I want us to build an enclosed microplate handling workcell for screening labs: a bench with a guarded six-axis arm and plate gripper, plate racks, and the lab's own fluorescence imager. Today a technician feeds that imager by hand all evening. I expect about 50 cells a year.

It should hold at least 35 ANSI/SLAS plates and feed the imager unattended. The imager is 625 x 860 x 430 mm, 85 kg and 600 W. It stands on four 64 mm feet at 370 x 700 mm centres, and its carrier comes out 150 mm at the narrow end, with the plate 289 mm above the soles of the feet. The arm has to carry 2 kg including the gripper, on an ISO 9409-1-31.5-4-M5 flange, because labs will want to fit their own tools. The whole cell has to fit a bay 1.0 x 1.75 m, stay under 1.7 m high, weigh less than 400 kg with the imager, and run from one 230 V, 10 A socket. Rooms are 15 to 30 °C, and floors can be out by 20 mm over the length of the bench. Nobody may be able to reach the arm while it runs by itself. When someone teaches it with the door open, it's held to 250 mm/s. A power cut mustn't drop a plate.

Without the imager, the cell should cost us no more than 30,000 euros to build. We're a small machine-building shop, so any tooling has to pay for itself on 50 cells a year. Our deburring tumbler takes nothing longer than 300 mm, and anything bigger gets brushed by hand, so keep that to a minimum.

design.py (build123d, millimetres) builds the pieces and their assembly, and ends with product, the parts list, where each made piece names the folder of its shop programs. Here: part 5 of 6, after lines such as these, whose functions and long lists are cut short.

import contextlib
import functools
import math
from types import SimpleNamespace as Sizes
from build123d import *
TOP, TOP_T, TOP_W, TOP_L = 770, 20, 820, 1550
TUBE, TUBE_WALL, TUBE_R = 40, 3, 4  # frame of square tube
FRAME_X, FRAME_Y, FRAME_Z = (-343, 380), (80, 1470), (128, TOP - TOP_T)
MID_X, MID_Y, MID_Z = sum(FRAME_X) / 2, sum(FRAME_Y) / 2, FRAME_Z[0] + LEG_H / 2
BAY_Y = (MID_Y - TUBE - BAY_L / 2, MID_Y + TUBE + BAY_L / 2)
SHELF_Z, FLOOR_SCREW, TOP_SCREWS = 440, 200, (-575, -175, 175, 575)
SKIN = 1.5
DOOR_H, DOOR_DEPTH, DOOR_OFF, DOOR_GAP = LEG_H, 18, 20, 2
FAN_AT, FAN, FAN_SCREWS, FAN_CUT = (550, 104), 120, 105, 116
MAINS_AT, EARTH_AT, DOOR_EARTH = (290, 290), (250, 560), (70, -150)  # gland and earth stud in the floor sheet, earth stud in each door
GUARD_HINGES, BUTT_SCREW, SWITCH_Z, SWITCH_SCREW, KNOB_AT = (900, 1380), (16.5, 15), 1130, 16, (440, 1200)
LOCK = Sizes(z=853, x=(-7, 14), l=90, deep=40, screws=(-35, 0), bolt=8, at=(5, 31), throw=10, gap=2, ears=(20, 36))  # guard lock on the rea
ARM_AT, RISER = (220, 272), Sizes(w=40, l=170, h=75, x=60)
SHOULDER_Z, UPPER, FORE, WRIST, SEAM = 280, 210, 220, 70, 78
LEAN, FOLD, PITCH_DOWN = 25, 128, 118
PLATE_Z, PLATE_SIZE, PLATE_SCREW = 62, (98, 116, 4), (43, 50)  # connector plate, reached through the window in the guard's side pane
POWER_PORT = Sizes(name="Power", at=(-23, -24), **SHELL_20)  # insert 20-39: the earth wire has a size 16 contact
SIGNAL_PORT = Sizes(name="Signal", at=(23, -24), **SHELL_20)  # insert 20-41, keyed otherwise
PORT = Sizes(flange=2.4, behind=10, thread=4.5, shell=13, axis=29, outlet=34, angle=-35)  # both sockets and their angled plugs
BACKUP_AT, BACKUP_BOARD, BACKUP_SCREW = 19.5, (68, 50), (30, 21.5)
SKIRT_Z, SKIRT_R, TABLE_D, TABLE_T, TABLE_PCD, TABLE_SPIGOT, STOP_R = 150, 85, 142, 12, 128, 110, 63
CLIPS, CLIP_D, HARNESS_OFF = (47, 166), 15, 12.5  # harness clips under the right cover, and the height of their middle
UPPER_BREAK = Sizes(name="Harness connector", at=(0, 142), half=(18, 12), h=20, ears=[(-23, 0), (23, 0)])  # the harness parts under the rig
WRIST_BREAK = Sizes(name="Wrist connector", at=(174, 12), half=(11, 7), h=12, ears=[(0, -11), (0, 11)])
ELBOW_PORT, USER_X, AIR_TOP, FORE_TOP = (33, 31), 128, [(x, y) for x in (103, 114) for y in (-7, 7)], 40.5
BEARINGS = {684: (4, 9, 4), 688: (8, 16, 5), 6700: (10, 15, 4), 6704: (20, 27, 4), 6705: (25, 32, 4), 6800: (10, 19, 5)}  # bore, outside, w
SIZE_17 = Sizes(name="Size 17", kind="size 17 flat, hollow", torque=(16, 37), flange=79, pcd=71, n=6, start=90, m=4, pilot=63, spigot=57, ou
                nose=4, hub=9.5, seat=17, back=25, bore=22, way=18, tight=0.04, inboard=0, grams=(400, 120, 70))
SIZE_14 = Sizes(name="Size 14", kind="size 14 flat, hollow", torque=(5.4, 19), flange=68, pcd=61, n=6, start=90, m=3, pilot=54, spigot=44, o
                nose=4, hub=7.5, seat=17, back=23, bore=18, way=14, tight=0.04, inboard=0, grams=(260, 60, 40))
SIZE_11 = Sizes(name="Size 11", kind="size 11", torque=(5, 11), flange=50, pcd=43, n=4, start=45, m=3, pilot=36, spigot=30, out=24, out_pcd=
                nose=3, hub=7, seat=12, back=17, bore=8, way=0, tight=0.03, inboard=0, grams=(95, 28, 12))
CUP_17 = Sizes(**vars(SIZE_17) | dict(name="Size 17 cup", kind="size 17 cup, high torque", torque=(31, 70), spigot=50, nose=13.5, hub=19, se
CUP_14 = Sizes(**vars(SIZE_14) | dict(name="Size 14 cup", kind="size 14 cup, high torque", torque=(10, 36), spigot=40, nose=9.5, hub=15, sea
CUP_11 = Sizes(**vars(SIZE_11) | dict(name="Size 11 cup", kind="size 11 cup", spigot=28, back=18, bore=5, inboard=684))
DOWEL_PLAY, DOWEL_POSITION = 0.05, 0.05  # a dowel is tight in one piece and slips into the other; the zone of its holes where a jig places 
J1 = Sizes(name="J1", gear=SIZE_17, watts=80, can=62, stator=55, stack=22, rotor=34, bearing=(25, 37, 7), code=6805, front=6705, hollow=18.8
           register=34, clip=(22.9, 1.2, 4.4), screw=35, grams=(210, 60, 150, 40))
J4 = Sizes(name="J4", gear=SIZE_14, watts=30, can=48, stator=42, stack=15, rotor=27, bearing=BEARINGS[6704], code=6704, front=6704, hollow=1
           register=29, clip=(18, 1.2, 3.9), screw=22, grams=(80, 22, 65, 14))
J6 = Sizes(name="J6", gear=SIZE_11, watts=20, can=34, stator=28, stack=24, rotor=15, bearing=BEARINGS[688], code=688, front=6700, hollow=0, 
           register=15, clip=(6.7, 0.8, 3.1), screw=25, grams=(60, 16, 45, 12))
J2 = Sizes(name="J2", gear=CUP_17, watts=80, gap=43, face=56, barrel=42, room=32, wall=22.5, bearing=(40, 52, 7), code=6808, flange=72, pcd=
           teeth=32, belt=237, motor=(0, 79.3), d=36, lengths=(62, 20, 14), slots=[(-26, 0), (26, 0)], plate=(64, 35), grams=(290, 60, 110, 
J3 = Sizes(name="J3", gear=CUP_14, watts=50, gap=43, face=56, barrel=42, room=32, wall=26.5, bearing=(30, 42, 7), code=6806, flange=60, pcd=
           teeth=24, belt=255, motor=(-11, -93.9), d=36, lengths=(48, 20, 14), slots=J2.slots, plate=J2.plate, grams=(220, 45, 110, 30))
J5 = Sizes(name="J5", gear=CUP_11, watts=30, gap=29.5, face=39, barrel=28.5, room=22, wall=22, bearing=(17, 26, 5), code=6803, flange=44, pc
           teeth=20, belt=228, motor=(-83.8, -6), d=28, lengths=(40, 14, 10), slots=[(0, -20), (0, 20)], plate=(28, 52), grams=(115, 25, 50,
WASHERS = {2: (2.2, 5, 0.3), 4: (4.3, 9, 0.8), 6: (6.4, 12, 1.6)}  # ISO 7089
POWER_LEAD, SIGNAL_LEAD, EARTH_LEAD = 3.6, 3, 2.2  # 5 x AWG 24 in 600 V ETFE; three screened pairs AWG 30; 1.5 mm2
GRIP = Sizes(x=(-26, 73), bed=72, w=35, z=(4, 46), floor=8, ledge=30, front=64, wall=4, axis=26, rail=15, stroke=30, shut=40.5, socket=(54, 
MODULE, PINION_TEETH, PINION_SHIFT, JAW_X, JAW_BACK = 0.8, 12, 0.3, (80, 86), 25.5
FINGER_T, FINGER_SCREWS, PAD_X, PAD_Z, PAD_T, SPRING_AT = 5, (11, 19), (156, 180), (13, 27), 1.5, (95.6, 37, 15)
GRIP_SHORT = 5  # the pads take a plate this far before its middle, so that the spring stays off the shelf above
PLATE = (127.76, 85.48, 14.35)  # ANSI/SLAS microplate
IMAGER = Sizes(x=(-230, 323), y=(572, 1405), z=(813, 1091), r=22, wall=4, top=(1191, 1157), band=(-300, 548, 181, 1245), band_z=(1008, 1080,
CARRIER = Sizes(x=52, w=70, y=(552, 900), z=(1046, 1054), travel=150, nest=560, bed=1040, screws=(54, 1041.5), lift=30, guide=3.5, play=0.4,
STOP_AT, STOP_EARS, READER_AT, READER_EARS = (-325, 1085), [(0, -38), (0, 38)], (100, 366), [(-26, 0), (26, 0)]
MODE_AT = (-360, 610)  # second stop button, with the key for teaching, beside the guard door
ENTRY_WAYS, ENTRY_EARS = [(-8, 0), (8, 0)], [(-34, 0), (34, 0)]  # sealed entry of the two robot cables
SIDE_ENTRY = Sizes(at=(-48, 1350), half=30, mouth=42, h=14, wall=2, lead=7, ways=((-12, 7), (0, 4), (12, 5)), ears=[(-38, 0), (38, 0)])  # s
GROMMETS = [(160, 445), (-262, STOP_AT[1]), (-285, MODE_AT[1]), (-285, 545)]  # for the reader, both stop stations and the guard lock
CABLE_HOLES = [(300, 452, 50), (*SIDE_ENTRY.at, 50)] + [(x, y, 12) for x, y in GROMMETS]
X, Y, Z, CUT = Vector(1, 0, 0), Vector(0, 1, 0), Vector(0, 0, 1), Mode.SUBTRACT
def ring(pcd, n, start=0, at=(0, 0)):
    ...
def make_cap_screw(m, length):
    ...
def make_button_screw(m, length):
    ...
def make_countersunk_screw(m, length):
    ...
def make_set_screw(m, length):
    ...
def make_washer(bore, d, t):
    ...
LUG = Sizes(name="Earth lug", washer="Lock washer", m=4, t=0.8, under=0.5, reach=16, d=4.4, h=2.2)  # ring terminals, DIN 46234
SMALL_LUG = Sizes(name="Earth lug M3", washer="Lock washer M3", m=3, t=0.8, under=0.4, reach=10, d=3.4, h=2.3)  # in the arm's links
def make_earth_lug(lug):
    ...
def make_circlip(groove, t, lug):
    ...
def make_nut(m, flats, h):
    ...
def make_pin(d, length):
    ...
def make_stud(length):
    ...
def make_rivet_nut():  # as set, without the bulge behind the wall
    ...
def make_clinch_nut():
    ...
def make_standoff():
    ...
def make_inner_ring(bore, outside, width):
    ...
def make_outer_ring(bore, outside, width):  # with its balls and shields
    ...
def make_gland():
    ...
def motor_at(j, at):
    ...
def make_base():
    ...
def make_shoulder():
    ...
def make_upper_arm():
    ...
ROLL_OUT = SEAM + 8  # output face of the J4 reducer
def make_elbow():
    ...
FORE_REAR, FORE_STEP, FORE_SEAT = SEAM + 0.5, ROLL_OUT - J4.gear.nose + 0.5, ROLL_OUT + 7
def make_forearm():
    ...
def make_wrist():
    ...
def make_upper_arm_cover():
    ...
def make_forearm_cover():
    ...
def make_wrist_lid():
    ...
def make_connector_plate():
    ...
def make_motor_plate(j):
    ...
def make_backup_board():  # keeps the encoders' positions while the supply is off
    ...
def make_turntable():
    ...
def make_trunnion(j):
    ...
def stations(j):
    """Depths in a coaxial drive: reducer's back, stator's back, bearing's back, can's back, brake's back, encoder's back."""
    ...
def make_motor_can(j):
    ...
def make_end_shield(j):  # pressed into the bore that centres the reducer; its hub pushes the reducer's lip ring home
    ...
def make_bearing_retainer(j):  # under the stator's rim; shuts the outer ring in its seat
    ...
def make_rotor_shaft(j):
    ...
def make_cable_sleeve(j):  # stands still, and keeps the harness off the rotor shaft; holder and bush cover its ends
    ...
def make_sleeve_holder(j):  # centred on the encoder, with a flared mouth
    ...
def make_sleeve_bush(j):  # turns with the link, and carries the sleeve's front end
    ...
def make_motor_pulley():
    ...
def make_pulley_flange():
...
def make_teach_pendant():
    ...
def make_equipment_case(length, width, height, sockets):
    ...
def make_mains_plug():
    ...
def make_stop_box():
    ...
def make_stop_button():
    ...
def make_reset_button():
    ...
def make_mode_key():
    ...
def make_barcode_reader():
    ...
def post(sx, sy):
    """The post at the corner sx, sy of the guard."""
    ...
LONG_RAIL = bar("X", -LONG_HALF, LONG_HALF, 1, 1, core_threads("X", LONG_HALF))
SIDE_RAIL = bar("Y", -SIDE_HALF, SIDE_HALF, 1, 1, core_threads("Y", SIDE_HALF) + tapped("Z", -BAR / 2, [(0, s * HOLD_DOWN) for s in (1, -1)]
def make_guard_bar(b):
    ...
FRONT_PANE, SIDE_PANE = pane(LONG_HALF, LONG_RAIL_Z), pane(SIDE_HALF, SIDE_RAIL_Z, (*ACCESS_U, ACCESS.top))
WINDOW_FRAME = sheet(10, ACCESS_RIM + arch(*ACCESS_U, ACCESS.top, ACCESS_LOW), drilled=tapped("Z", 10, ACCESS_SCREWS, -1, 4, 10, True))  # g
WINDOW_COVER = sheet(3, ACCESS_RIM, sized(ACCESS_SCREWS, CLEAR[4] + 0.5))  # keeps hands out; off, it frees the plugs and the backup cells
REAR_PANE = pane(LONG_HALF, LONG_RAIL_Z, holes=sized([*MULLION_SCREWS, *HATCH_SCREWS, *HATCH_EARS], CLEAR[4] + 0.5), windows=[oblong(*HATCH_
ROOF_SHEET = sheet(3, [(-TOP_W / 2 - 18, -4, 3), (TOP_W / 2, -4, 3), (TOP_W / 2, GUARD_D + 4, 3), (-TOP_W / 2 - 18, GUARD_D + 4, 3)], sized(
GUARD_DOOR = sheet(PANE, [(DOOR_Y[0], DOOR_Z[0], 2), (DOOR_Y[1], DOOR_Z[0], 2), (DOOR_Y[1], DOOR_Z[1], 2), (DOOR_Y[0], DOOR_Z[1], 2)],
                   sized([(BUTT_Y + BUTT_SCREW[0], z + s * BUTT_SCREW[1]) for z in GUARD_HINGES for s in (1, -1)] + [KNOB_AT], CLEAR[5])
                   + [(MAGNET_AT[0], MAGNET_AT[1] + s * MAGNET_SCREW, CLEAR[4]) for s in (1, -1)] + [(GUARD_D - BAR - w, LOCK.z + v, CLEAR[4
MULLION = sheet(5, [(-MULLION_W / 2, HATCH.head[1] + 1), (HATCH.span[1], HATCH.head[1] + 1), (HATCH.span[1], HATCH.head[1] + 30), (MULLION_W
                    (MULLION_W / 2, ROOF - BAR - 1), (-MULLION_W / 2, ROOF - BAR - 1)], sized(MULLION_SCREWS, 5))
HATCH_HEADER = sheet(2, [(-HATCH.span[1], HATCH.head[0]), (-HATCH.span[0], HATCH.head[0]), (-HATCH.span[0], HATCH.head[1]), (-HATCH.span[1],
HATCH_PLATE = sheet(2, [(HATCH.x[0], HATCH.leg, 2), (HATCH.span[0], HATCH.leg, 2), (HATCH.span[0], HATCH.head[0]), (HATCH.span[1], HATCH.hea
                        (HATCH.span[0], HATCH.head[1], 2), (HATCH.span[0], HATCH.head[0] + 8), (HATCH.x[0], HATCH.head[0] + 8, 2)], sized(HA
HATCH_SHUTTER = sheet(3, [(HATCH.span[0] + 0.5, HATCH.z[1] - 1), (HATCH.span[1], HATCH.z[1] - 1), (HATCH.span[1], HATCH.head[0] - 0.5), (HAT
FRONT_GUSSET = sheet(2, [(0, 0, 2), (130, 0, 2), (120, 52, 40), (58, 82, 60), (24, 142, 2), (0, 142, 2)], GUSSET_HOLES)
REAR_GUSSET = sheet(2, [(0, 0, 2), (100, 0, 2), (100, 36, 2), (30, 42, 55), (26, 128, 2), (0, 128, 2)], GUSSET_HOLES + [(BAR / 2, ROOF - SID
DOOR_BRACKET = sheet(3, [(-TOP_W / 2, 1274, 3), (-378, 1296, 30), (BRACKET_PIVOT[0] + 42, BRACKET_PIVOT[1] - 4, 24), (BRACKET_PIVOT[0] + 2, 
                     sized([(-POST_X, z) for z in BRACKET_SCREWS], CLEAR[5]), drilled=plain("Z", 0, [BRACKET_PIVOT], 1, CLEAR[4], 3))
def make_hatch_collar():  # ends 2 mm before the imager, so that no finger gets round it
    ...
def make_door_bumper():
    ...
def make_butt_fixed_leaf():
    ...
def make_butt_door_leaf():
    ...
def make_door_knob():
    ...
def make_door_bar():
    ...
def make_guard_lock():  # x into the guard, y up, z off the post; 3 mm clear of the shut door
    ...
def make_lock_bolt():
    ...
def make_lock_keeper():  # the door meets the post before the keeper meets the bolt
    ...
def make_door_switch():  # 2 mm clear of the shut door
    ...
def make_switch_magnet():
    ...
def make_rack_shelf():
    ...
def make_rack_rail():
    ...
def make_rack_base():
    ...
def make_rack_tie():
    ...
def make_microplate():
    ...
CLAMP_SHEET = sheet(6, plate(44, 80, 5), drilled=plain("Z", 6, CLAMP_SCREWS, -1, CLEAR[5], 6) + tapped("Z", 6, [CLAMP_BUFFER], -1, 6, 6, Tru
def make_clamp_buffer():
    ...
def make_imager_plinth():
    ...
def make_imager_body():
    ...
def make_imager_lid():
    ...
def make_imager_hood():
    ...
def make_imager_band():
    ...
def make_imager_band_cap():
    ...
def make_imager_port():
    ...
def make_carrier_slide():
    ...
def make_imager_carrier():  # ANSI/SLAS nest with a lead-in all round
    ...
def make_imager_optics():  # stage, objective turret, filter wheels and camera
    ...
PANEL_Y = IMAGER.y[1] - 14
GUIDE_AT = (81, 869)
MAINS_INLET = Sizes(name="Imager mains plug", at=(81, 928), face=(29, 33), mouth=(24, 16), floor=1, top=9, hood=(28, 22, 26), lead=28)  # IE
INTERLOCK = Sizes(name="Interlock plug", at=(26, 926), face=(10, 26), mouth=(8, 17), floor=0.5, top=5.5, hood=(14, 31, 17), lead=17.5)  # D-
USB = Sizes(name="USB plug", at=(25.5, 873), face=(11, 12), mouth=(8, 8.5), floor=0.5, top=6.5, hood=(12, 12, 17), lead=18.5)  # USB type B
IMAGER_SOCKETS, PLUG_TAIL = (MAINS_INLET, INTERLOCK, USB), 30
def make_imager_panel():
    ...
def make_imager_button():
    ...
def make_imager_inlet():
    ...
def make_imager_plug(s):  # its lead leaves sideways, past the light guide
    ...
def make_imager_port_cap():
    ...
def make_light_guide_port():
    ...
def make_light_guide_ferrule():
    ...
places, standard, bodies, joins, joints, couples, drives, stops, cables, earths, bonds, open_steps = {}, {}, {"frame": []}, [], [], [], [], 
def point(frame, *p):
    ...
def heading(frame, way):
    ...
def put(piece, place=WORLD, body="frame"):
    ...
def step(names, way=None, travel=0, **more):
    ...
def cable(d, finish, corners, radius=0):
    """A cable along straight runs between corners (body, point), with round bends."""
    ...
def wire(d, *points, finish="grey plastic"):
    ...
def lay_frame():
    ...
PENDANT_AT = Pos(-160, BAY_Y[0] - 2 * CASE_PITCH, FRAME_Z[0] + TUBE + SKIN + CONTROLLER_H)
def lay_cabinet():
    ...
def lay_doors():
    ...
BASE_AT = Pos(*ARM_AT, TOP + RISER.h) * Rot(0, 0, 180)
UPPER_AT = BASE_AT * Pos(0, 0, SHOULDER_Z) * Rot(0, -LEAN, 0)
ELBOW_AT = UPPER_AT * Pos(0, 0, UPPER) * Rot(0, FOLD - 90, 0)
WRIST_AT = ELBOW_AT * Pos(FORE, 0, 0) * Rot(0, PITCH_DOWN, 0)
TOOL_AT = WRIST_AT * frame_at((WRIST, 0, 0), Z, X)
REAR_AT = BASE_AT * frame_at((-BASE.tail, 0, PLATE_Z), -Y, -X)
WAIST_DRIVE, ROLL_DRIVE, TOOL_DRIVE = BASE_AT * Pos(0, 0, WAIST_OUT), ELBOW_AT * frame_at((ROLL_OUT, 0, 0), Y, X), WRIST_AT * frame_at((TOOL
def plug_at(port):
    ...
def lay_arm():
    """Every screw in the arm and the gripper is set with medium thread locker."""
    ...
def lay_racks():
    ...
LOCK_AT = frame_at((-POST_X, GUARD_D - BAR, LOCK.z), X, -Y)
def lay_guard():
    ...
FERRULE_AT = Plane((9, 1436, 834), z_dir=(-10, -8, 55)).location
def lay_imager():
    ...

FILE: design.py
def lay_harness():
    """Each axis has a lead for motor and brake, and a screened one for its encoder. With the user lead and the earth wire they lie loose side by side,
    greased where they twist, and fill 46% of J1's sleeve and 37% of J4's. Those of J4 and J6 are fixed to their drives;
    they are drawn out through the trunnions as the links go on, and their contacts are then pushed into the connectors under the right covers."""
    def on(body, frame):
        return lambda *p: (body, point(frame, *p))

    def strand(trunk, offset):
        """The trunk's corners, set off sideways by what is offset at its start."""
        out, ways = [], [(b[1] - a[1]).normalized() for a, b in zip(trunk, trunk[1:])]
        for (body, p), a, b in zip(trunk, ways[:1] + ways, ways + ways[-1:]):
            mitre = (a + b).normalized()
            corner = offset - a * (offset.dot(mitre) / a.dot(mitre))
            out.append((body, p + corner))
            offset = corner - b * corner.dot(b)
        return out

    def local(frame, corner):
        return (frame.inverse() * Pos(corner[1])).position

    def lead(d, *corners):
        cable(d, {POWER_LEAD: "black rubber", SIGNAL_LEAD: "grey plastic", EARTH_LEAD: "green plastic"}[d], corners)

    def lug(link):
        body, frame = bonds[link]
        return [(body, point(frame, out, 0, 0)) for out in (12, 0)]

    def drive_end(j, body, frame, d, back):
        """The last two corners of a coaxial drive's lead: the power lead runs on to the stator."""
        depth, y = stations(j), j.pcd / 2 * (1 if d == POWER_LEAD else -1)
        return [(body, point(frame, 0, y, z)) for z in (depth[-1] - back, depth[1] if d == POWER_LEAD else depth[-1])]

    def servo_end(j, link, at, d, y):
        x, z = motor_at(j, at)
        return [link(x + SERVO_SOCKETS[d == POWER_LEAD], h, z) for h in (y, j.face - sum(j.lengths) - SERVO_SOCKET_H)]

    def pin(port, k):
        return [rear(*ring(18, 8, 0, port.at)[k], z) for z in (behind, behind - 12)]

    base, shoulder, upper, elbow = on("frame", BASE_AT), on("shoulder", BASE_AT), on("upper arm", UPPER_AT), on("elbow", ELBOW_AT)
    fore, wrist, tool, rear = on("forearm", ELBOW_AT), on("wrist", WRIST_AT), on("flange", TOOL_AT), on("frame", REAR_AT)
    run, behind, pairs = -J2.face - HARNESS_OFF, PLATE_SIZE[2] - PORT.behind, ((POWER_LEAD, POWER_PORT), (SIGNAL_LEAD, SIGNAL_PORT))
    low, high = (UPPER_BREAK.at[1] + s * UPPER_BREAK.half[1] for s in (-1, 1))
    near, far = (WRIST_BREAK.at[0] + s * WRIST_BREAK.half[0] for s in (-1, 1))
    # From the base to the upper arm; the dip under the waist drive is the slack for J1
    trunk = [base(-96, 0, 38), base(-84, 0, 38), base(-58, 0, 14), base(-18, 0, 14), base(0, 0, 32), shoulder(0, 0, SKIRT_Z), shoulder(0, 0, SHOULDER_Z - 5), upper(0, run, -5), upper(0, run, low)]
    inner, outer = ring(4.2, 3), ring(11, 9, 20)
    lanes = {POWER_LEAD: [outer[1], outer[4], *inner], SIGNAL_LEAD: [outer[k] for k in (0, 2, 3, 5, 6)]}
    upward = lambda lane: strand(trunk, heading(BASE_AT, Vector(0, *lane)))
    for d, port in pairs:
        lead(d, *pin(port, 0), *drive_end(J1, "frame", WAIST_DRIVE, d, 20))
        for k, path in enumerate(map(upward, lanes[d])):
            if k < 2:
                j, end = (J2, J3)[k], local(UPPER_AT, path[-1])
                path = [*path[:-1], upper(end.X, end.Y, CLIPS[0] + 8), *servo_end(j, upper, (0, k * UPPER), d, end.Y)]
            lead(d, *pin(port, k + 1), *path)
    lead(POWER_LEAD, *pin(SIGNAL_PORT, 6), *upward(outer[7]))
    lead(EARTH_LEAD, *pin(POWER_PORT, 6), base(-100, 12, 44), *lug("frame"))
    path, bend = upward(outer[8]), ("shoulder", point(bonds["shoulder"][1], 24, 0, 0))
    rise, across = local(BASE_AT, path[5]), local(BASE_AT, path[6])
    lead(EARTH_LEAD, *lug("frame")[::-1], base(-112, 0, 50), *path[:6], shoulder(rise.X, rise.Y, SKIRT_Z + 25), shoulder(-26, 18, SHOULDER_Z - 45), bend, *lug("shoulder"))
    lead(EARTH_LEAD, *lug("shoulder")[::-1], bend, shoulder(-30, 0, SHOULDER_Z + 12), shoulder(across.X, -14, across.Z), *path[-2:])  # its bow is the slack for J2
    lead(EARTH_LEAD, upper(UPPER_BREAK.half[0], run, low + 6), *lug("upper arm"))
    cells = BACKUP_AT + BACKUP_SCREW[1]
    cable(2.4, "red plastic", [rear(0, cells, PLATE_SIZE[2] - 9.6), rear(0, cells, -32), rear(*SIGNAL_PORT.at, -32), rear(*SIGNAL_PORT.at, behind)])
    # From the forearm back to the upper arm; the bow in the elbow is the slack for J3 and J4
    branch = [fore(FORE_SEAT + 15, 0, 0), fore(ROLL_OUT + 2, 0, 0), elbow(-26, 0, 0), elbow(0, -J3.room, 0), upper(0, run, UPPER), upper(0, run, high)]
    forward = lambda lane: strand(branch, heading(ELBOW_AT, Vector(0, *lane)))[::-1]
    lanes, shelf = ring(6.6, 6), -J5.face - WRIST_BREAK.h / 2 - 2
    for d, s, pitch, roll in ((POWER_LEAD, 1, 5, 3), (SIGNAL_LEAD, -1, 0, 2)):
        z, across = WRIST_BREAK.at[1] - 3 * s, -2.7 * s
        lead(d, *forward((0, 5.9 * s))[:3], *drive_end(J4, "elbow", ROLL_DRIVE, d, 20))
        lead(d, *forward(lanes[pitch]), fore(FORE_SEAT + 17, shelf - 2 * s, J5.motor[1]), *servo_end(J5, fore, (FORE, 0), d, shelf - 2 * s))
        lead(d, *forward(lanes[roll]), fore(FORE_SEAT + 20, shelf, z - 8), fore(near - 12, shelf, z), fore(near, shelf, z))
        turn_in = drive_end(J6, "wrist", TOOL_DRIVE, d, 15 + 2 * s)
        lead(d, fore(far, shelf, z), fore(far + 8, shelf, z), ("forearm", point(WRIST_AT, -0.8, shelf - 7, across)), wrist(1.2, -18.7, across), wrist(local(WRIST_AT, turn_in[0]).X, -18.7, across), *turn_in)
    lead(POWER_LEAD, *forward(lanes[1]), fore(USER_X, 0, 22), fore(USER_X, 0, FORE_TOP - 6))
    path = forward(lanes[4])
    lead(EARTH_LEAD, *path[:3], elbow(-22, 8, -7), *lug("elbow"))
    lead(EARTH_LEAD, *lug("elbow")[::-1], elbow(-22, *lanes[4]), *path[-2:], fore(FORE_SEAT + 22, shelf + 4, -11), *lug("forearm"))
    lead(EARTH_LEAD, *lug("forearm")[::-1], fore(near - 9, shelf - 4, -6), ("forearm", point(WRIST_AT, 0, shelf - 4, 0)), wrist(0, -18.7, 0), wrist(-38, -18.7, 0), wrist(-20, 18, -22), *lug("wrist"))
    board = GRIP.ledge + 1.6
    # Supply and motor cores; the gripper's signal and encoder cores run beside them
    for finish, e in (("red plastic", 1.1), ("black rubber", -1.1)):
        (x, y), motor = GRIP.socket, GRIP.front - 46
        cable(2, finish, [tool(x, y + e, GRIP.z[0] + 6), tool(x, y + e, 41), tool(8, e - 17, 41), tool(8, e - 17, board)])
        cable(2, finish, [tool(8, 17 + e, board), tool(8, 17 + e, 42), tool(34, 17 + e, 42), tool(34, 17 + e, 14), tool(4, 10 + e, 18), tool(4, e, GRIP.axis), tool(motor, e, GRIP.axis)])
    # the gripper's coiled lead
    spine = [Vector(p) for p in ((92, 58, 62), (108, 73, 25), (133, 76, -12), (161, 75, -36), (190, 72, -47), (208, 62, -60))]
    line, turns, coil = Edge.make_spline(spine), 32, []
    for k in range(2, 6 * turns + 1):
        along, a = line.tangent_at(k / (6 * turns)), k * math.pi / 3
        u = along.cross(Y).normalized()
        v = along.cross(u)
        coil.append(["forearm", point(ELBOW_AT, *(line.position_at(k / (6 * turns)) + (u * math.cos(a) + v * math.sin(a)) * 9.7)), heading(ELBOW_AT, (v * math.cos(a) - u * math.sin(a) + along * 0.1).normalized())])
    loop = [[*fore(*p), heading(ELBOW_AT, Vector(w).normalized())] for p, w in (((USER_X, 0, FORE_TOP + 52), Z), ((108, 12, 115), (-1, 0.7, 0)), ((90, 38, 92), (-0.2, 0.6, -1)))]
    tail = [[*tool(GRIP.socket[0] - 28, GRIP.socket[1], GRIP.z[0] - 10), heading(TOOL_AT, X)]]
    cables.append({"d": POWER_LEAD, "finish": "black rubber", "through": loop + coil + tail})

def lay_wiring(ports):
    mains, switch, leakage, *breakers, first, second, relay, supply, network, terminals = [lambda side, z=20, x=0, f=f: point(f, x, side * 43, z) for f in ports]
    floor = FRAME_Z[0] + TUBE + SKIN
    under, front, z, pc_z = floor + 20, 94, floor + 70, SHELF_Z + SKIN + 70

    def link(a, b, d=4, rise=30):
        up = Z * math.copysign(rise, a.Z - ports[0].position.Z)
        wire(d, a, a + up, b + up, b, finish="black rubber")

    def leave(port, x, *heights):
        """From a lower terminal out under the cover to x, and up there."""
        return [port, Vector(port.X, port.Y, under), *(Vector(x, port.Y, h) for h in (under, *heights))]

    def socket(k, x=130, bay=0):
        return [Vector(u, BAY_Y[bay] + CASE_PITCH * k, (z, pc_z)[bay]) for u in (x, front)]

    wire(9, (620, -330, 18), (540, -120, 4.5), (484, 75, 4.5), (455, 290, 4.5), (MAINS_AT[0], MAINS_AT[1], 50), (*MAINS_AT, floor + 70), mains(-1) - Z * 40, mains(-1), finish="white plastic")
    step(put("Mains plug", Plane((620, -330, 18), x_dir=(80, -210, 0), z_dir=Z).location), Z, 10)
    link(mains(1), switch(1))
    link(switch(-1), leakage(-1))
    link(leakage(1), breakers[0](1))
    link(breakers[0](1, 35), breakers[-1](1, 35))  # comb over all five
    link(breakers[0](-1), first(-1))
    link(first(1), second(1))
    link(breakers[1](-1, 35), supply(-1, 35), rise=45)
    link(supply(1, 50), relay(1, 50), 3)
    link(relay(1, 35), first(1, 35), 3)
    link(relay(-1, 50), second(-1, 50), 3)
    link(first(1, 55), second(1, 55), 3)  # mirror contacts in series, back to the relay
    link(second(1, 45), relay(1, 65), 3, 40)
    link(supply(1, 70), network(1, 60), 3)
    link(supply(1), terminals(1), 3)
    # Earth: the cord's third core, then a wire of its own to the frame, the floor, the panel and each door
    pe = [terminals(-1, 12, 21 - 5 * k) for k in range(len(earths) + 1)]
    wire(3, mains(-1, 12), mains(-1, 12) - Z * 55, pe[0] - Z * 55, pe[0], finish="green plastic")
    for k, ((body, lug), end) in enumerate(zip(earths, pe[1:])):
        tail = [point(lug, out, 0, 0) for out in (0, 22)]
        clear, lane = tail[1] + heading(lug, Z) * 90, 136 - 4 * k
        across = [clear, Vector(lane, clear.Y, clear.Z), *leave(end, lane, floor + 130)[::-1]] if (tail[0] - end).length > 250 else [end - Z * 25, end]
        cable(3, "green plastic", [(body, p) for p in tail] + [("frame", p) for p in across])
    for k, (d, port) in enumerate(((7, breakers[4](-1, 42)), (7, second(-1)), (4, relay(-1, 70, 7.5)), (5, network(-1, 20, -9)))):
        wire(d, *leave(port, 195), *socket(k))
    for k, terminal, x in ((-3, 17.5, 160), (-1, 12.5, 152)):  # the pendant's stop and enabling contacts, from its plug; the gripper's switched 24 V, to the signal cable's
        wire(4, *leave(relay(-1, 70, terminal), x, z + 11), *(p + Vector(0, 11, 11) for p in socket(k, x - 35)))
    grip = point(PENDANT_AT, PENDANT[0] / 2, 0, PENDANT[2] / 2)
    wire(7, grip, (160, grip.Y, grip.Z), *socket(-3, 160))  # its spare length lies coiled beside it
    for k, (port, way, out) in enumerate(zip((POWER_PORT, SIGNAL_PORT), ENTRY_WAYS, (32, 16))):
        hole = turn(way, CABLE_HOLES[0])
        corner, end = socket(k - 2, 155)
        wire(12, *(point(plug_at(port), PORT.outlet + u, 0, PORT.axis) for u in (0, out)), (*hole, TOP + 60), (*hole, 620), (corner.X, corner.Y, 500), corner, end, finish="black rubber")
    for d, port, x, k in ((7, breakers[2](-1, 42), 202, -2), (5, network(-1, 45), 194, -1)):
        wire(d, *leave(port, x, 290), (x, 700, pc_z), *socket(k, x, 1))
    (x, y), deck = SIDE_ENTRY.at, TOP + SIDE_ENTRY.lead
    starts = [leave(breakers[3](-1, 42), 186, 300) + [(186, 480, 660)], leave(relay(-1, 70, 2.5), 178, 675), socket(1, 150, 1)[::-1] + [(150, 1250, 690)]]
    for s, (u, d), start in zip(IMAGER_SOCKETS, SIDE_ENTRY.ways, starts):  # the imager's supply, interlock and USB
        out, height = PANEL_Y + 1.5 + s.lead, s.at[1]
        wire(d, *start, (x + u, y, tuple(start[-1])[2]), (x + u, y, deck), (x + u, out, deck), (x + u, out, height), (s.at[0] - PLUG_TAIL, out, height))
    (x, y), *stations_at, (lock_x, lock_y) = GROMMETS
    wire(4, *leave(network(-1, 45, 9), 178, 520), (x, y, 620), (x, y, TOP + 25), (READER_AT[0] + 28, READER_AT[1] + 12, TOP + 25), (READER_AT[0] + 6, READER_AT[1] + 2, TOP + 25))
    for (x, y), at, terminal, height in zip(stations_at, (STOP_AT, MODE_AT), (-12.5, -7.5), (690, 700)):
        wire(4, *leave(relay(-1, 70, terminal), 172, height), (x, y, height), (x, y, TOP + 22), (at[0] + 30, y, TOP + 22))
    lock, side, top = lambda *p: point(LOCK_AT, *p), LOCK.x[1], LOCK.l / 2
    riser = lock(side + 16, 20 - top, 5)
    wire(4, *leave(relay(-1, 70, -2.5), 172, 648), (lock_x, lock_y, 648), (lock_x, lock_y, TOP + 24), (riser.X, lock_y, TOP + 4), (riser.X, riser.Y, TOP + 4), riser, lock(side, 20 - top, 5))
    wire(4, lock(6, top, 7), lock(6, SWITCH_Z - 25 - LOCK.z, 7))  # the door switch, in series with the lock's contacts
    for name, y, s, x in (("front door", FRAME_Y[0], 1, 8), ("rear door", FRAME_Y[1], -1, -8)):
        fan = Vector(FRAME_X[0] + DOOR_GAP + FAN_AT[0] - FAN / 2, y - 8 * s, MID_Z + FAN_AT[1])
        lead = [*leave(supply(-1, 70, x), 166, 640), Vector(-260, y + 120 * s, 640), Vector(-280, y + 22 * s, 590), Vector(-280, y + 22 * s, 440)]
        cable(3, "black rubber", [*(("frame", p) for p in lead), (name, Vector(-235, fan.Y, 440)), (name, Vector(-235, fan.Y, fan.Z)), (name, fan)])
    c = CARRIER
    wire(4, (c.x, c.y[1] + 45, c.bed + 15), (c.x, 1250, c.bed + 15), (c.x, 1250, IMAGER.z[0] + 145), finish="black rubber")  # the carrier's stepper
    # the imager's light guide, coiled
    x, z, y, loops = GUIDE_AT[0], GUIDE_AT[1], PANEL_Y + 23.5, [["frame", (GUIDE_AT[0], PANEL_Y + 23.5, GUIDE_AT[1]), Y]]
    for k in range(10):
        a, r = k * math.pi / 2, 60 - 9 * (k // 2 % 3)
        sway = math.cos(a)
        way = Vector(-math.sin(a), 0.8 * math.cos(a), -0.6 * math.cos(a))
        loops.append(["frame", Vector(72 + r * sway, y + 42 + 0.8 * r * math.sin(a) + k, 814 - 0.6 * r * math.sin(a) + k / 2), way])
    cables.append({"d": 9, "finish": "black rubber", "through": loops + [["frame", FERRULE_AT.position, heading(FERRULE_AT, Z)]]})


def reach_to(x, y, z, fingers):
    """The joint values that bring the flange, facing down, to a point; fingers is their bearing from +x."""
    u, v, w = x - ARM_AT[0], y - ARM_AT[1], z + WRIST - UPPER_AT.position.Z
    out, span = math.hypot(u, v), math.hypot(u, v, w)
    corner = lambda a, b, opposite: math.degrees(math.acos((a * a + b * b - opposite * opposite) / (2 * a * b)))
    waist, fold, lean = math.degrees(math.atan2(-v, -u)), 180 - corner(UPPER, FORE, span), 90 - math.degrees(math.atan2(w, out)) - corner(UPPER, span, FORE)
    values = {"J1": waist, "J2": lean + LEAN, "J3": fold - FOLD, "J4": 0, "J5": 180 - fold - lean - PITCH_DOWN, "J6": 180 + waist - fingers}
    return {name: round(value, 2) for name, value in values.items()}


def plate_cycle():
    """The carrier comes out, the arm lifts the plate and seats it again, then turns to the racks while the carrier goes in."""
    c, jaw = CARRIER, lambda gap: round(math.degrees((gap / 2 + PAD_T - GRIP.shut) / (MODULE * PINION_TEETH / 2)), 1)
    over = lambda rise: reach_to(c.x, c.nest - c.travel + PLATE[0] / 2 - sum(PAD_X) / 2 - GRIP_SHORT, c.z[1] + 9 + GRIP.axis + sum(PAD_Z) / 2 + rise, 90)
    ready = reach_to(0, ARM_AT[1], 1270, 180)
    moves = [({**ready, "carrier": c.travel}, 1), ({**over(c.lift), "gripper": jaw(104)}, 1), (over(0), 0.4), ({"gripper": jaw(PLATE[1])}, 0.3), ({**over(c.lift), "plate": c.lift}, 0.5), ({**over(0), "plate": 0}, 0.5),
             ({"gripper": jaw(104)}, 0.3), (over(c.lift), 0.3), ({**ready, "gripper": jaw(130)}, 0.8), ({"J1": 18, "J4": -40, "J6": 25, "carrier": 0}, 1.2)]
    return [{"move": move, "seconds": seconds} for move, seconds in moves]


def copies(name, piece):
    return [place * piece for place in places[name]]


WHITE, CREAM, GREY, BLACK, TINT = "#e6e4de paint", "#e2dfc6 paint", "#55565a paint", "#17171a plastic", "clear purple"
ARM_WHITE, ARM_BLUE, SHELL, STEEL, ALLOY = "#eeeeee paint", "#3c5f96 paint", "#ecebea plastic", "steel", "aluminium"
POWER_INSERT = "key N, insert 20-39, 600 V: 37 contacts size 20 for AWG 20 to 24, 2 contacts size 16 for 1.5 mm2"
SIGNAL_INSERT = "key W, insert 20-41: 41 contacts size 20 with reduced barrels for AWG 26 to 30"
STOP_UNIT = "emergency stop station, 2 NC contacts, with a reset button or a two-channel key switch"
LOCK_UNIT = "guard lock 24 V, 1000 N, locked by spring and freed by solenoid, with two-channel bolt monitoring and manual release"
IMAGER_UNIT = "high-content fluorescence imager 230 V 600 W"  # bought whole; its mass is shared among its parts by estimate


def made(folder, material, finish, **more):
    return {"folder": folder, "material": material, "finish": finish, **more}


def bought(name, finish, grams, material="steel", **more):
    return {"bought": name, "finish": finish, "grams": grams, "material": material, **more}


def close_dowels(holes):
    """The drawing's note on a piece's reamed holes."""
    return {"features": [{"at": h.at + h.way * h.depth / 2, "size": "H7", "position": DOWEL_POSITION} for h in holes if h.ream]}


def gear_unit(g):
    return f"strain wave reducer {g.kind}, 100:1, {g.torque[0]} Nm rated, {g.torque[1]} Nm peak, with crossed roller output bearing and seals"


def servo_unit(j):
    return f"AC servomotor 200 V {j.watts} W with 24 V holding brake and absolute encoder"


if __name__ == "__main__":
    lay_frame()
    rail_ports = lay_cabinet()
    lay_arm()
    lay_racks()
    lay_guard()
    lay_imager()
    lay_doors()
    lay_harness()
    lay_wiring(rail_ports)
    assembly = Compound(children=[
        *copies("Corner leg", make_frame_tube(CORNER_LEG)),  # Corner leg
        *copies("Middle leg", make_frame_tube(MIDDLE_LEG)),  # Middle leg
        *copies("Top rail", make_frame_tube(TOP_RAIL)),  # Top rail
        *copies("Bay rail", make_frame_tube(BAY_RAIL)),  # Bay rail
        *copies("Cross rail", make_frame_tube(CROSS_RAIL)),  # Cross rail
        *copies("Foot plate", make_sheet_piece(FOOT_PLATE_SHEET)),  # Foot plate
        *copies("Foot sleeve", make_foot_sleeve()),  # Foot sleeve
        *copies("Backing plate", make_sheet_piece(BACKING_SHEET)),  # Backing plate
        *copies("Floor sheet", make_sheet_piece(FLOOR_SHEET)),  # Floor sheet
        *copies("Back panel", make_sheet_piece(BACK_SHEET)),  # Back panel
        *copies("Apron", make_sheet_piece(APRON_SHEET)),  # Apron
        *copies("Duct collar", make_sheet_piece(COLLAR_SHEET)),  # Duct collar
        *copies("Duct hood", make_sheet_piece(HOOD_SHEET)),  # Duct hood
        *copies("Power panel", make_sheet_piece(PANEL_SHEET)),  # Power panel
        *copies("Power cover", make_sheet_piece(SHROUD_SHEET)),  # Power cover
        *copies("Front door", make_sheet_piece(FRONT_DOOR)),  # Front door
        *copies("Rear door", make_sheet_piece(REAR_DOOR)),  # Rear door
        *copies("Side door", make_sheet_piece(SIDE_DOOR)),  # Side door
        *copies("Front pane", make_sheet_piece(FRONT_PANE)),  # Front pane
        *copies("Side pane", make_sheet_piece(SIDE_PANE)),  # Side pane
        *copies("Window frame", make_sheet_piece(WINDOW_FRAME)),  # Window frame
        *copies("Window cover", make_sheet_piece(WINDOW_COVER)),  # Window cover
        *copies("Rear pane", make_sheet_piece(REAR_PANE)),  # Rear pane
        *copies("Roof", make_sheet_piece(ROOF_SHEET)),  # Roof
        *copies("Guard door", make_sheet_piece(GUARD_DOOR)),  # Guard door
        *copies("Door bar", make_door_bar()),  # Door bar
        *copies("Hatch shutter", make_sheet_piece(HATCH_SHUTTER)),  # Hatch shutter
        *copies("Hatch collar", make_hatch_collar()),  # Hatch collar
        *copies("Mullion", make_sheet_piece(MULLION)),  # Mullion
        *copies("Hatch header", make_sheet_piece(HATCH_HEADER)),  # Hatch header
        *copies("Hatch plate", make_sheet_piece(HATCH_PLATE)),  # Hatch plate
        *copies("Front gusset", make_sheet_piece(FRONT_GUSSET)),  # Front gusset
        *copies("Rear gusset", make_sheet_piece(REAR_GUSSET)),  # Rear gusset
        *copies("Door bracket", make_sheet_piece(DOOR_BRACKET)),  # Door bracket
        *copies("Imager clamp", make_sheet_piece(CLAMP_SHEET)),  # Imager clamp
        *copies("Worktop", make_worktop()),  # Worktop
        *copies("Riser block", make_riser_block()),  # Riser block
        *copies("Front left post", make_guard_bar(post(-1, -1))),  # Front left post
        *copies("Front right post", make_guard_bar(post(1, -1))),  # Front right post
        *copies("Rear left post", make_guard_bar(post(-1, 1))),  # Rear left post
        *copies("Rear right post", make_guard_bar(post(1, 1))),  # Rear right post
        *copies("Long rail", make_guard_bar(LONG_RAIL)),  # Long rail
        *copies("Side rail", make_guard_bar(SIDE_RAIL)),  # Side rail
        *copies("Rack shelf", make_rack_shelf()),  # Rack shelf
        *copies("Rack rail", make_rack_rail()),  # Rack rail
        *copies("Rack base", make_rack_base()),  # Rack base
        *copies("Rack tie", make_rack_tie()),  # Rack tie
        *copies("Base", make_base()),  # Base
        *copies("Shoulder", make_shoulder()),  # Shoulder
        *copies("Upper arm", make_upper_arm()),  # Upper arm
        *copies("Elbow", make_elbow()),  # Elbow
        *copies("Forearm", make_forearm()),  # Forearm
        *copies("Wrist", make_wrist()),  # Wrist
        *copies("Upper arm cover", make_upper_arm_cover()),  # Upper arm cover
        *copies("Forearm cover", make_forearm_cover()),  # Forearm cover
        *copies("Wrist lid", make_wrist_lid()),  # Wrist lid
        *copies("Connector plate", make_connector_plate()),  # Connector plate
        *copies("Motor plate", make_motor_plate(J2)),  # Motor plate
        *copies("Wrist motor plate", make_motor_plate(J5)),  # Wrist motor plate
        *copies("Backup board", make_backup_board()),  # Backup board
        *copies("Gripper board", make_gripper_board()),  # Gripper board
        *copies("Turntable", make_turntable()),  # Turntable
        *copies("Tool flange", make_tool_flange()),  # Tool flange
        *copies("Motor pulley", make_motor_pulley()),  # Motor pulley
        *copies("Pulley flange", make_pulley_flange()),  # Pulley flange
        *copies("Size 17 reducer case", make_reducer_case(SIZE_17)),  # Size 17 reducer case
        *copies("Size 17 reducer shield", make_reducer_shield(SIZE_17)),  # Size 17 reducer shield
        *copies("Size 17 reducer output", make_reducer_output(SIZE_17)),  # Size 17 reducer output
        *copies("Size 17 wave generator", make_wave_generator(SIZE_17)),  # Size 17 wave generator
        *copies("Size 14 reducer case", make_reducer_case(SIZE_14)),  # Size 14 reducer case
        *copies("Size 14 reducer shield", make_reducer_shield(SIZE_14)),  # Size 14 reducer shield
        *copies("Size 14 reducer output", make_reducer_output(SIZE_14)),  # Size 14 reducer output
        *copies("Size 14 wave generator", make_wave_generator(SIZE_14)),  # Size 14 wave generator
        *copies("Size 11 reducer case", make_reducer_case(SIZE_11)),  # Size 11 reducer case
        *copies("Size 11 reducer shield", make_reducer_shield(SIZE_11)),  # Size 11 reducer shield
        *copies("Size 11 reducer output", make_reducer_output(SIZE_11)),  # Size 11 reducer output
        *copies("Size 11 wave generator", make_wave_generator(SIZE_11)),  # Size 11 wave generator
        *copies("Size 17 cup reducer case", make_reducer_case(CUP_17)),  # Size 17 cup reducer case
        *copies("Size 17 cup reducer seal", make_reducer_seal(CUP_17)),  # Size 17 cup reducer seal
        *copies("Size 17 cup reducer output", make_reducer_output(CUP_17)),  # Size 17 cup reducer output
        *copies("Size 17 cup wave generator", make_cup_generator(CUP_17)),  # Size 17 cup wave generator
        *copies("Size 14 cup reducer case", make_reducer_case(CUP_14)),  # Size 14 cup reducer case
        *copies("Size 14 cup reducer seal", make_reducer_seal(CUP_14)),  # Size 14 cup reducer seal
        *copies("Size 14 cup reducer output", make_reducer_output(CUP_14)),  # Size 14 cup reducer output
        *copies("Size 14 cup wave generator", make_cup_generator(CUP_14)),  # Size 14 cup wave generator
        *copies("Size 11 cup reducer case", make_reducer_case(CUP_11)),  # Size 11 cup reducer case
        *copies("Size 11 cup reducer seal", make_reducer_seal(CUP_11)),  # Size 11 cup reducer seal
        *copies("Size 11 cup reducer output", make_reducer_output(CUP_11)),  # Size 11 cup reducer output
        *copies("Size 11 cup wave generator", make_cup_generator(CUP_11)),  # Size 11 cup wave generator
        *copies("J1 motor can", make_motor_can(J1)),  # J1 motor can
        *copies("J1 end shield", make_end_shield(J1)),  # J1 end shield
        *copies("J1 rotor shaft", make_rotor_shaft(J1)),  # J1 rotor shaft
        *copies("J1 bearing retainer", make_bearing_retainer(J1)),  # J1 bearing retainer
        *copies("Circlip 24", make_circlip(*J1.clip)),  # Circlip 24
        *copies("J1 cable sleeve", make_cable_sleeve(J1)),  # J1 cable sleeve
        *copies("J1 sleeve holder", make_sleeve_holder(J1)),  # J1 sleeve holder
        *copies("J1 sleeve bush", make_sleeve_bush(J1)),  # J1 sleeve bush
        *copies("J1 stator", make_stator(J1)),  # J1 stator
        *copies("J1 rotor", make_rotor(J1)),  # J1 rotor
        *copies("J1 brake", make_brake(J1)),  # J1 brake
        *copies("J1 brake disc", make_brake_disc(J1)),  # J1 brake disc
        *copies("J1 encoder", make_encoder(J1)),  # J1 encoder
        *copies("J1 encoder disc", make_encoder_disc(J1)),  # J1 encoder disc
        *copies("Bearing 6805 outer ring", make_outer_ring(*J1.bearing)),  # Bearing 6805 outer ring
        *copies("Bearing 6805 inner ring", make_inner_ring(*J1.bearing)),  # Bearing 6805 inner ring
        *copies("J4 motor can", make_motor_can(J4)),  # J4 motor can
        *copies("J4 end shield", make_end_shield(J4)),  # J4 end shield
        *copies("J4 rotor shaft", make_rotor_shaft(J4)),  # J4 rotor shaft
        *copies("J4 bearing retainer", make_bearing_retainer(J4)),  # J4 bearing retainer
        *copies("Circlip 19", make_circlip(*J4.clip)),  # Circlip 19
        *copies("J4 cable sleeve", make_cable_sleeve(J4)),  # J4 cable sleeve
        *copies("J4 sleeve holder", make_sleeve_holder(J4)),  # J4 sleeve holder
        *copies("J4 sleeve bush", make_sleeve_bush(J4)),  # J4 sleeve bush
        *copies("J4 stator", make_stator(J4)),  # J4 stator
        *copies("J4 rotor", make_rotor(J4)),  # J4 rotor
        *copies("J4 brake", make_brake(J4)),  # J4 brake
        *copies("J4 brake disc", make_brake_disc(J4)),  # J4 brake disc
        *copies("J4 encoder", make_encoder(J4)),  # J4 encoder
        *copies("J4 encoder disc", make_encoder_disc(J4)),  # J4 encoder disc
        *copies("Bearing 6705 outer ring", make_outer_ring(*BEARINGS[6705])),  # Bearing 6705 outer ring
        *copies("Bearing 6705 inner ring", make_inner_ring(*BEARINGS[6705])),  # Bearing 6705 inner ring
        *copies("Bearing 6704 outer ring", make_outer_ring(*BEARINGS[6704])),  # Bearing 6704 outer ring
        *copies("Bearing 6704 inner ring", make_inner_ring(*BEARINGS[6704])),  # Bearing 6704 inner ring
        *copies("Bearing 6700 outer ring", make_outer_ring(*BEARINGS[6700])),  # Bearing 6700 outer ring
        *copies("Bearing 6700 inner ring", make_inner_ring(*BEARINGS[6700])),  # Bearing 6700 inner ring
        *copies("J6 motor can", make_motor_can(J6)),  # J6 motor can
        *copies("J6 end shield", make_end_shield(J6)),  # J6 end shield
        *copies("J6 rotor shaft", make_rotor_shaft(J6)),  # J6 rotor shaft
        *copies("J6 bearing retainer", make_bearing_retainer(J6)),  # J6 bearing retainer
        *copies("Circlip 7", make_circlip(*J6.clip)),  # Circlip 7
        *copies("J6 stator", make_stator(J6)),  # J6 stator
        *copies("J6 rotor", make_rotor(J6)),  # J6 rotor
        *copies("J6 brake", make_brake(J6)),  # J6 brake
        *copies("J6 brake disc", make_brake_disc(J6)),  # J6 brake disc
        *copies("J6 encoder", make_encoder(J6)),  # J6 encoder
        *copies("J6 encoder disc", make_encoder_disc(J6)),  # J6 encoder disc
        *copies("Bearing 688 outer ring", make_outer_ring(*J6.bearing)),  # Bearing 688 outer ring
        *copies("Bearing 688 inner ring", make_inner_ring(*J6.bearing)),  # Bearing 688 inner ring
        *copies("J2 trunnion", make_trunnion(J2)),  # J2 trunnion
        *copies("J2 input pulley", make_input_pulley(J2)),  # J2 input pulley
        *copies("J2 input cover", make_input_cover(J2)),  # J2 input cover
        *copies("J2 motor", make_servo(J2)),  # J2 motor
        *copies("J2 motor rotor", make_servo_rotor(J2)),  # J2 motor rotor
        *copies("J2 brake", make_servo_brake(J2)),  # J2 brake
        *copies("J2 encoder", make_servo_encoder(J2)),  # J2 encoder
        *copies("J2 belt", make_belt(J2)),  # J2 belt
        *copies("Bearing 6808 outer ring", make_outer_ring(*J2.bearing)),  # Bearing 6808 outer ring
        *copies("Bearing 6808 inner ring", make_inner_ring(*J2.bearing)),  # Bearing 6808 inner ring
        *copies("J3 trunnion", make_trunnion(J3)),  # J3 trunnion
        *copies("J3 input pulley", make_input_pulley(J3)),  # J3 input pulley
        *copies("J3 input cover", make_input_cover(J3)),  # J3 input cover
        *copies("J3 motor", make_servo(J3)),  # J3 motor
        *copies("J3 motor rotor", make_servo_rotor(J3)),  # J3 motor rotor
        *copies("J3 brake", make_servo_brake(J3)),  # J3 brake
        *copies("J3 encoder", make_servo_encoder(J3)),  # J3 encoder
        *copies("J3 belt", make_belt(J3)),  # J3 belt
        *copies("Bearing 6806 outer ring", make_outer_ring(*J3.bearing)),  # Bearing 6806 outer ring
        *copies("Bearing 6806 inner ring", make_inner_ring(*J3.bearing)),  # Bearing 6806 inner ring
        *copies("J5 trunnion", make_trunnion(J5)),  # J5 trunnion
        *copies("J5 input pulley", make_input_pulley(J5)),  # J5 input pulley
        *copies("J5 input cover", make_input_cover(J5)),  # J5 input cover
        *copies("J5 motor", make_servo(J5)),  # J5 motor
        *copies("J5 motor rotor", make_servo_rotor(J5)),  # J5 motor rotor
        *copies("J5 brake", make_servo_brake(J5)),  # J5 brake
        *copies("J5 encoder", make_servo_encoder(J5)),  # J5 encoder
        *copies("J5 belt", make_belt(J5)),  # J5 belt
        *copies("Bearing 6803 outer ring", make_outer_ring(*J5.bearing)),  # Bearing 6803 outer ring
        *copies("Bearing 6803 inner ring", make_inner_ring(*J5.bearing)),  # Bearing 6803 inner ring
        *copies("Bearing 6800 outer ring", make_outer_ring(*BEARINGS[6800])),  # Bearing 6800 outer ring
        *copies("Bearing 6800 inner ring", make_inner_ring(*BEARINGS[6800])),  # Bearing 6800 inner ring
        *copies("Bearing 684 outer ring", make_outer_ring(*BEARINGS[684])),  # Bearing 684 outer ring
        *copies("Bearing 684 inner ring", make_inner_ring(*BEARINGS[684])),  # Bearing 684 inner ring
        *copies("Stop buffer", make_stop_buffer()),  # Stop buffer
        *copies("Blanking plug", make_blanking_plug()),  # Blanking plug
        *copies("Harness clip", make_harness_clip()),  # Harness clip
        *copies("Harness connector", make_harness_connector(UPPER_BREAK)),  # Harness connector
        *copies("Wrist connector", make_harness_connector(WRIST_BREAK)),  # Wrist connector
        *copies("Air port plug", make_port_plug()),  # Air port plug
        *copies("User socket", make_user_socket()),  # User socket
        *copies("User plug", make_user_plug()),  # User plug
        *copies("Power socket", make_robot_socket(POWER_PORT)),  # Power socket

        *copies("Power plug", make_robot_plug(POWER_PORT)),  # Power plug
        *copies("Signal socket", make_robot_socket(SIGNAL_PORT)),  # Signal socket
        *copies("Signal plug", make_robot_plug(SIGNAL_PORT)),  # Signal plug
        *copies("Gripper adapter", make_gripper_adapter()),  # Gripper adapter
        *copies("Gripper housing", make_gripper_housing()),  # Gripper housing
        *copies("Gripper lid", make_gripper_lid()),  # Gripper lid
        *copies("Pinion", make_pinion()),  # Pinion
        *copies("Jaw rack", make_jaw_rack()),  # Jaw rack
        *copies("Finger", make_finger()),  # Finger
        *copies("Finger pad", make_finger_pad()),  # Finger pad
        *copies("Grip spring", make_grip_spring()),  # Grip spring
        *copies("Gripper motor", make_gripper_motor()),  # Gripper motor
        *copies("Gripper motor shaft", make_gripper_motor_shaft()),  # Gripper motor shaft
        *copies("Slide rail", make_slide_rail()),  # Slide rail
        *copies("Slide carriage", make_slide_carriage()),  # Slide carriage
        *copies("Spring post", make_spring_post()),  # Spring post
        *copies("Gripper socket", make_gripper_socket()),  # Gripper socket
        *copies("Foot pad", make_foot_pad()),  # Foot pad
        *copies("Foot stem", make_foot_stem()),  # Foot stem
        *copies("Foot lock nut", make_nut(16, 24, 8)),  # Foot lock nut
        *copies("Gland nut", make_nut(16, 24, 8)),  # Gland nut
        *copies("Nut M4", make_nut(4, 7, 3.2)),  # Nut M4
        *copies("Cable gland", make_gland()),  # Cable gland
        *copies("Clinch stud", make_stud(35)),  # Clinch stud
        *copies("Earth stud", make_stud(10)),  # Earth stud
        *copies("Clinch nut", make_clinch_nut()),  # Clinch nut
        *copies("Rivet nut", make_rivet_nut()),  # Rivet nut
        *copies("Standoff", make_standoff()),  # Standoff
        *copies("Set screw M3x4", make_set_screw(3, 4)),  # Set screw M3x4
        *copies("Set screw M2x3", make_set_screw(2, 3)),  # Set screw M2x3
        *copies("Washer M2", make_washer(*WASHERS[2])),  # Washer M2
        *copies("Washer M4", make_washer(*WASHERS[4])),  # Washer M4
        *copies("Washer M6", make_washer(*WASHERS[6])),  # Washer M6
        *copies("Lock washer", make_washer(4.3, 8, LUG.under)),  # Lock washer
        *copies("Earth lug", make_earth_lug(LUG)),  # Earth lug
        *copies("Lock washer M3", make_washer(3.2, 6, SMALL_LUG.under)),  # Lock washer M3
        *copies("Earth lug M3", make_earth_lug(SMALL_LUG)),  # Earth lug M3
        *copies("Cable grommet", make_cable_grommet()),  # Cable grommet
        *copies("Dowel 5x16", make_pin(5, 16)),  # Dowel 5x16
        *copies("Dowel 6x16", make_pin(6, 16)),  # Dowel 6x16
        *copies("Dowel 2x8", make_pin(2, 8)),  # Dowel 2x8
        *copies("Dowel 3x8", make_pin(3, 8)),  # Dowel 3x8
        *copies("Dowel 4x10", make_pin(4, 10)),  # Dowel 4x10
        *copies("Dowel 8x26", make_pin(8, 26)),  # Dowel 8x26
        *copies("Dowel 10x26", make_pin(10, 26)),  # Dowel 10x26
        *copies("Hinge block", make_hinge_block()),  # Hinge block
        *copies("Hinge leaf", make_hinge_leaf()),  # Hinge leaf
        *copies("Latch housing", make_latch_housing()),  # Latch housing
        *copies("Latch knob", make_latch_knob()),  # Latch knob
        *copies("Latch ring", make_latch_ring()),  # Latch ring
        *copies("Latch keeper", make_latch_keeper()),  # Latch keeper
        *copies("Fan guard", make_fan_guard()),  # Fan guard
        *copies("Fan", make_fan()),  # Fan
        *copies("DIN rail", make_din_rail()),  # DIN rail
        *copies("Mains terminal", make_rail_device("Mains terminal")),  # Mains terminal
        *copies("Main switch", make_rail_device("Main switch")),  # Main switch
        *copies("Residual current breaker", make_rail_device("Residual current breaker")),  # Residual current breaker
        *copies("Circuit breaker", make_rail_device("Circuit breaker")),  # Circuit breaker
        *copies("Contactor", make_rail_device("Contactor")),  # Contactor
        *copies("Safety relay", make_rail_device("Safety relay")),  # Safety relay
        *copies("Power supply", make_rail_device("Power supply")),  # Power supply
        *copies("Network switch", make_rail_device("Network switch")),  # Network switch
        *copies("Terminal block", make_rail_device("Terminal block")),  # Terminal block
        *copies("Robot controller", make_equipment_case(400, 440, CONTROLLER_H, 7)),  # Robot controller
        *copies("Scheduling PC", make_equipment_case(400, 380, 175, 5)),  # Scheduling PC
        *copies("Teach pendant", make_teach_pendant()),  # Teach pendant
        *copies("Cover spacer", make_cover_spacer()),  # Cover spacer
        *copies("Cable entry", make_cable_entry()),  # Cable entry
        *copies("Side entry", make_side_entry()),  # Side entry
        *copies("Deck grommet", make_deck_grommet()),  # Deck grommet
        *copies("Mains plug", make_mains_plug()),  # Mains plug
        *copies("Stop box", make_stop_box()),  # Stop box
        *copies("Stop button", make_stop_button()),  # Stop button
        *copies("Reset button", make_reset_button()),  # Reset button
        *copies("Mode key", make_mode_key()),  # Mode key
        *copies("Barcode reader", make_barcode_reader()),  # Barcode reader
        *copies("Butt hinge fixed leaf", make_butt_fixed_leaf()),  # Butt hinge fixed leaf
        *copies("Butt hinge door leaf", make_butt_door_leaf()),  # Butt hinge door leaf
        *copies("Door knob", make_door_knob()),  # Door knob
        *copies("Door bumper", make_door_bumper()),  # Door bumper
        *copies("Guard lock", make_guard_lock()),  # Guard lock
        *copies("Lock bolt", make_lock_bolt()),  # Lock bolt
        *copies("Lock keeper", make_lock_keeper()),  # Lock keeper
        *copies("Door switch", make_door_switch()),  # Door switch
        *copies("Switch magnet", make_switch_magnet()),  # Switch magnet
        *copies("Clamp buffer", make_clamp_buffer()),  # Clamp buffer
        *copies("Imager plinth", make_imager_plinth()),  # Imager plinth
        *copies("Imager body", make_imager_body()),  # Imager body
        *copies("Imager optics", make_imager_optics()),  # Imager optics
        *copies("Imager port", make_imager_port()),  # Imager port
        *copies("Imager hood", make_imager_hood()),  # Imager hood
        *copies("Imager lid", make_imager_lid()),  # Imager lid
        *copies("Imager band", make_imager_band()),  # Imager band
        *copies("Imager band cap", make_imager_band_cap()),  # Imager band cap
        *copies("Imager panel", make_imager_panel()),  # Imager panel
        *copies("Imager button", make_imager_button()),  # Imager button
        *copies("Carrier slide", make_carrier_slide()),  # Carrier slide
        *copies("Imager carrier", make_imager_carrier()),  # Imager carrier
        *copies("Imager power inlet", make_imager_inlet()),  # Imager power inlet
        *copies("Imager mains plug", make_imager_plug(MAINS_INLET)),  # Imager mains plug
        *copies("Interlock plug", make_imager_plug(INTERLOCK)),  # Interlock plug
        *copies("USB plug", make_imager_plug(USB)),  # USB plug
        *copies("Imager port cap", make_imager_port_cap()),  # Imager port cap
        *copies("Light guide port", make_light_guide_port()),  # Light guide port
        *copies("Light guide ferrule", make_light_guide_ferrule()),  # Light guide ferrule
        *copies("Microplate", make_microplate()),  # Microplate
        *copies("Button screw M3x6", make_button_screw(3, 6)),  # Button screw M3x6
        *copies("Button screw M3x8", make_button_screw(3, 8)),  # Button screw M3x8
        *copies("Button screw M3x10", make_button_screw(3, 10)),  # Button screw M3x10
        *copies("Button screw M4x6", make_button_screw(4, 6)),  # Button screw M4x6
        *copies("Button screw M4x8", make_button_screw(4, 8)),  # Button screw M4x8
        *copies("Button screw M4x10", make_button_screw(4, 10)),  # Button screw M4x10
        *copies("Button screw M4x12", make_button_screw(4, 12)),  # Button screw M4x12
        *copies("Button screw M4x16", make_button_screw(4, 16)),  # Button screw M4x16
        *copies("Button screw M5x10", make_button_screw(5, 10)),  # Button screw M5x10
        *copies("Button screw M5x12", make_button_screw(5, 12)),  # Button screw M5x12
        *copies("Button screw M5x14", make_button_screw(5, 14)),  # Button screw M5x14
        *copies("Button screw M5x16", make_button_screw(5, 16)),  # Button screw M5x16
        *copies("Button screw M6x12", make_button_screw(6, 12)),  # Button screw M6x12
        *copies("Button screw M6x45", make_button_screw(6, 45)),  # Button screw M6x45
        *copies("Cap screw M2x6", make_cap_screw(2, 6)),  # Cap screw M2x6
        *copies("Cap screw M2x8", make_cap_screw(2, 8)),  # Cap screw M2x8
        *copies("Cap screw M2.5x4", make_cap_screw(2.5, 4)),  # Cap screw M2.5x4
        *copies("Cap screw M2.5x6", make_cap_screw(2.5, 6)),  # Cap screw M2.5x6
        *copies("Cap screw M2.5x12", make_cap_screw(2.5, 12)),  # Cap screw M2.5x12
        *copies("Cap screw M3x6", make_cap_screw(3, 6)),  # Cap screw M3x6
        *copies("Cap screw M3x8", make_cap_screw(3, 8)),  # Cap screw M3x8
        *copies("Cap screw M3x10", make_cap_screw(3, 10)),  # Cap screw M3x10
        *copies("Cap screw M3x12", make_cap_screw(3, 12)),  # Cap screw M3x12
        *copies("Cap screw M3x16", make_cap_screw(3, 16)),  # Cap screw M3x16
        *copies("Cap screw M3x22", make_cap_screw(3, 22)),  # Cap screw M3x22
        *copies("Cap screw M3x25", make_cap_screw(3, 25)),  # Cap screw M3x25
        *copies("Cap screw M3x35", make_cap_screw(3, 35)),  # Cap screw M3x35
        *copies("Cap screw M4x6", make_cap_screw(4, 6)),  # Cap screw M4x6
        *copies("Cap screw M4x8", make_cap_screw(4, 8)),  # Cap screw M4x8
        *copies("Cap screw M4x10", make_cap_screw(4, 10)),  # Cap screw M4x10
        *copies("Cap screw M4x14", make_cap_screw(4, 14)),  # Cap screw M4x14
        *copies("Cap screw M4x16", make_cap_screw(4, 16)),  # Cap screw M4x16
        *copies("Cap screw M4x20", make_cap_screw(4, 20)),  # Cap screw M4x20
        *copies("Cap screw M5x14", make_cap_screw(5, 14)),  # Cap screw M5x14
        *copies("Cap screw M5x16", make_cap_screw(5, 16)),  # Cap screw M5x16
        *copies("Cap screw M5x30", make_cap_screw(5, 30)),  # Cap screw M5x30
        *copies("Cap screw M6x10", make_cap_screw(6, 10)),  # Cap screw M6x10
        *copies("Cap screw M6x25", make_cap_screw(6, 25)),  # Cap screw M6x25
        *copies("Cap screw M6x30", make_cap_screw(6, 30)),  # Cap screw M6x30
        *copies("Cap screw M8x35", make_cap_screw(8, 35)),  # Cap screw M8x35
        *copies("Cap screw M8x50", make_cap_screw(8, 50)),  # Cap screw M8x50
        *copies("Countersunk screw M3x8", make_countersunk_screw(3, 8)),  # Countersunk screw M3x8
        *copies("Countersunk screw M5x30", make_countersunk_screw(5, 30)),  # Countersunk screw M5x30
    ])
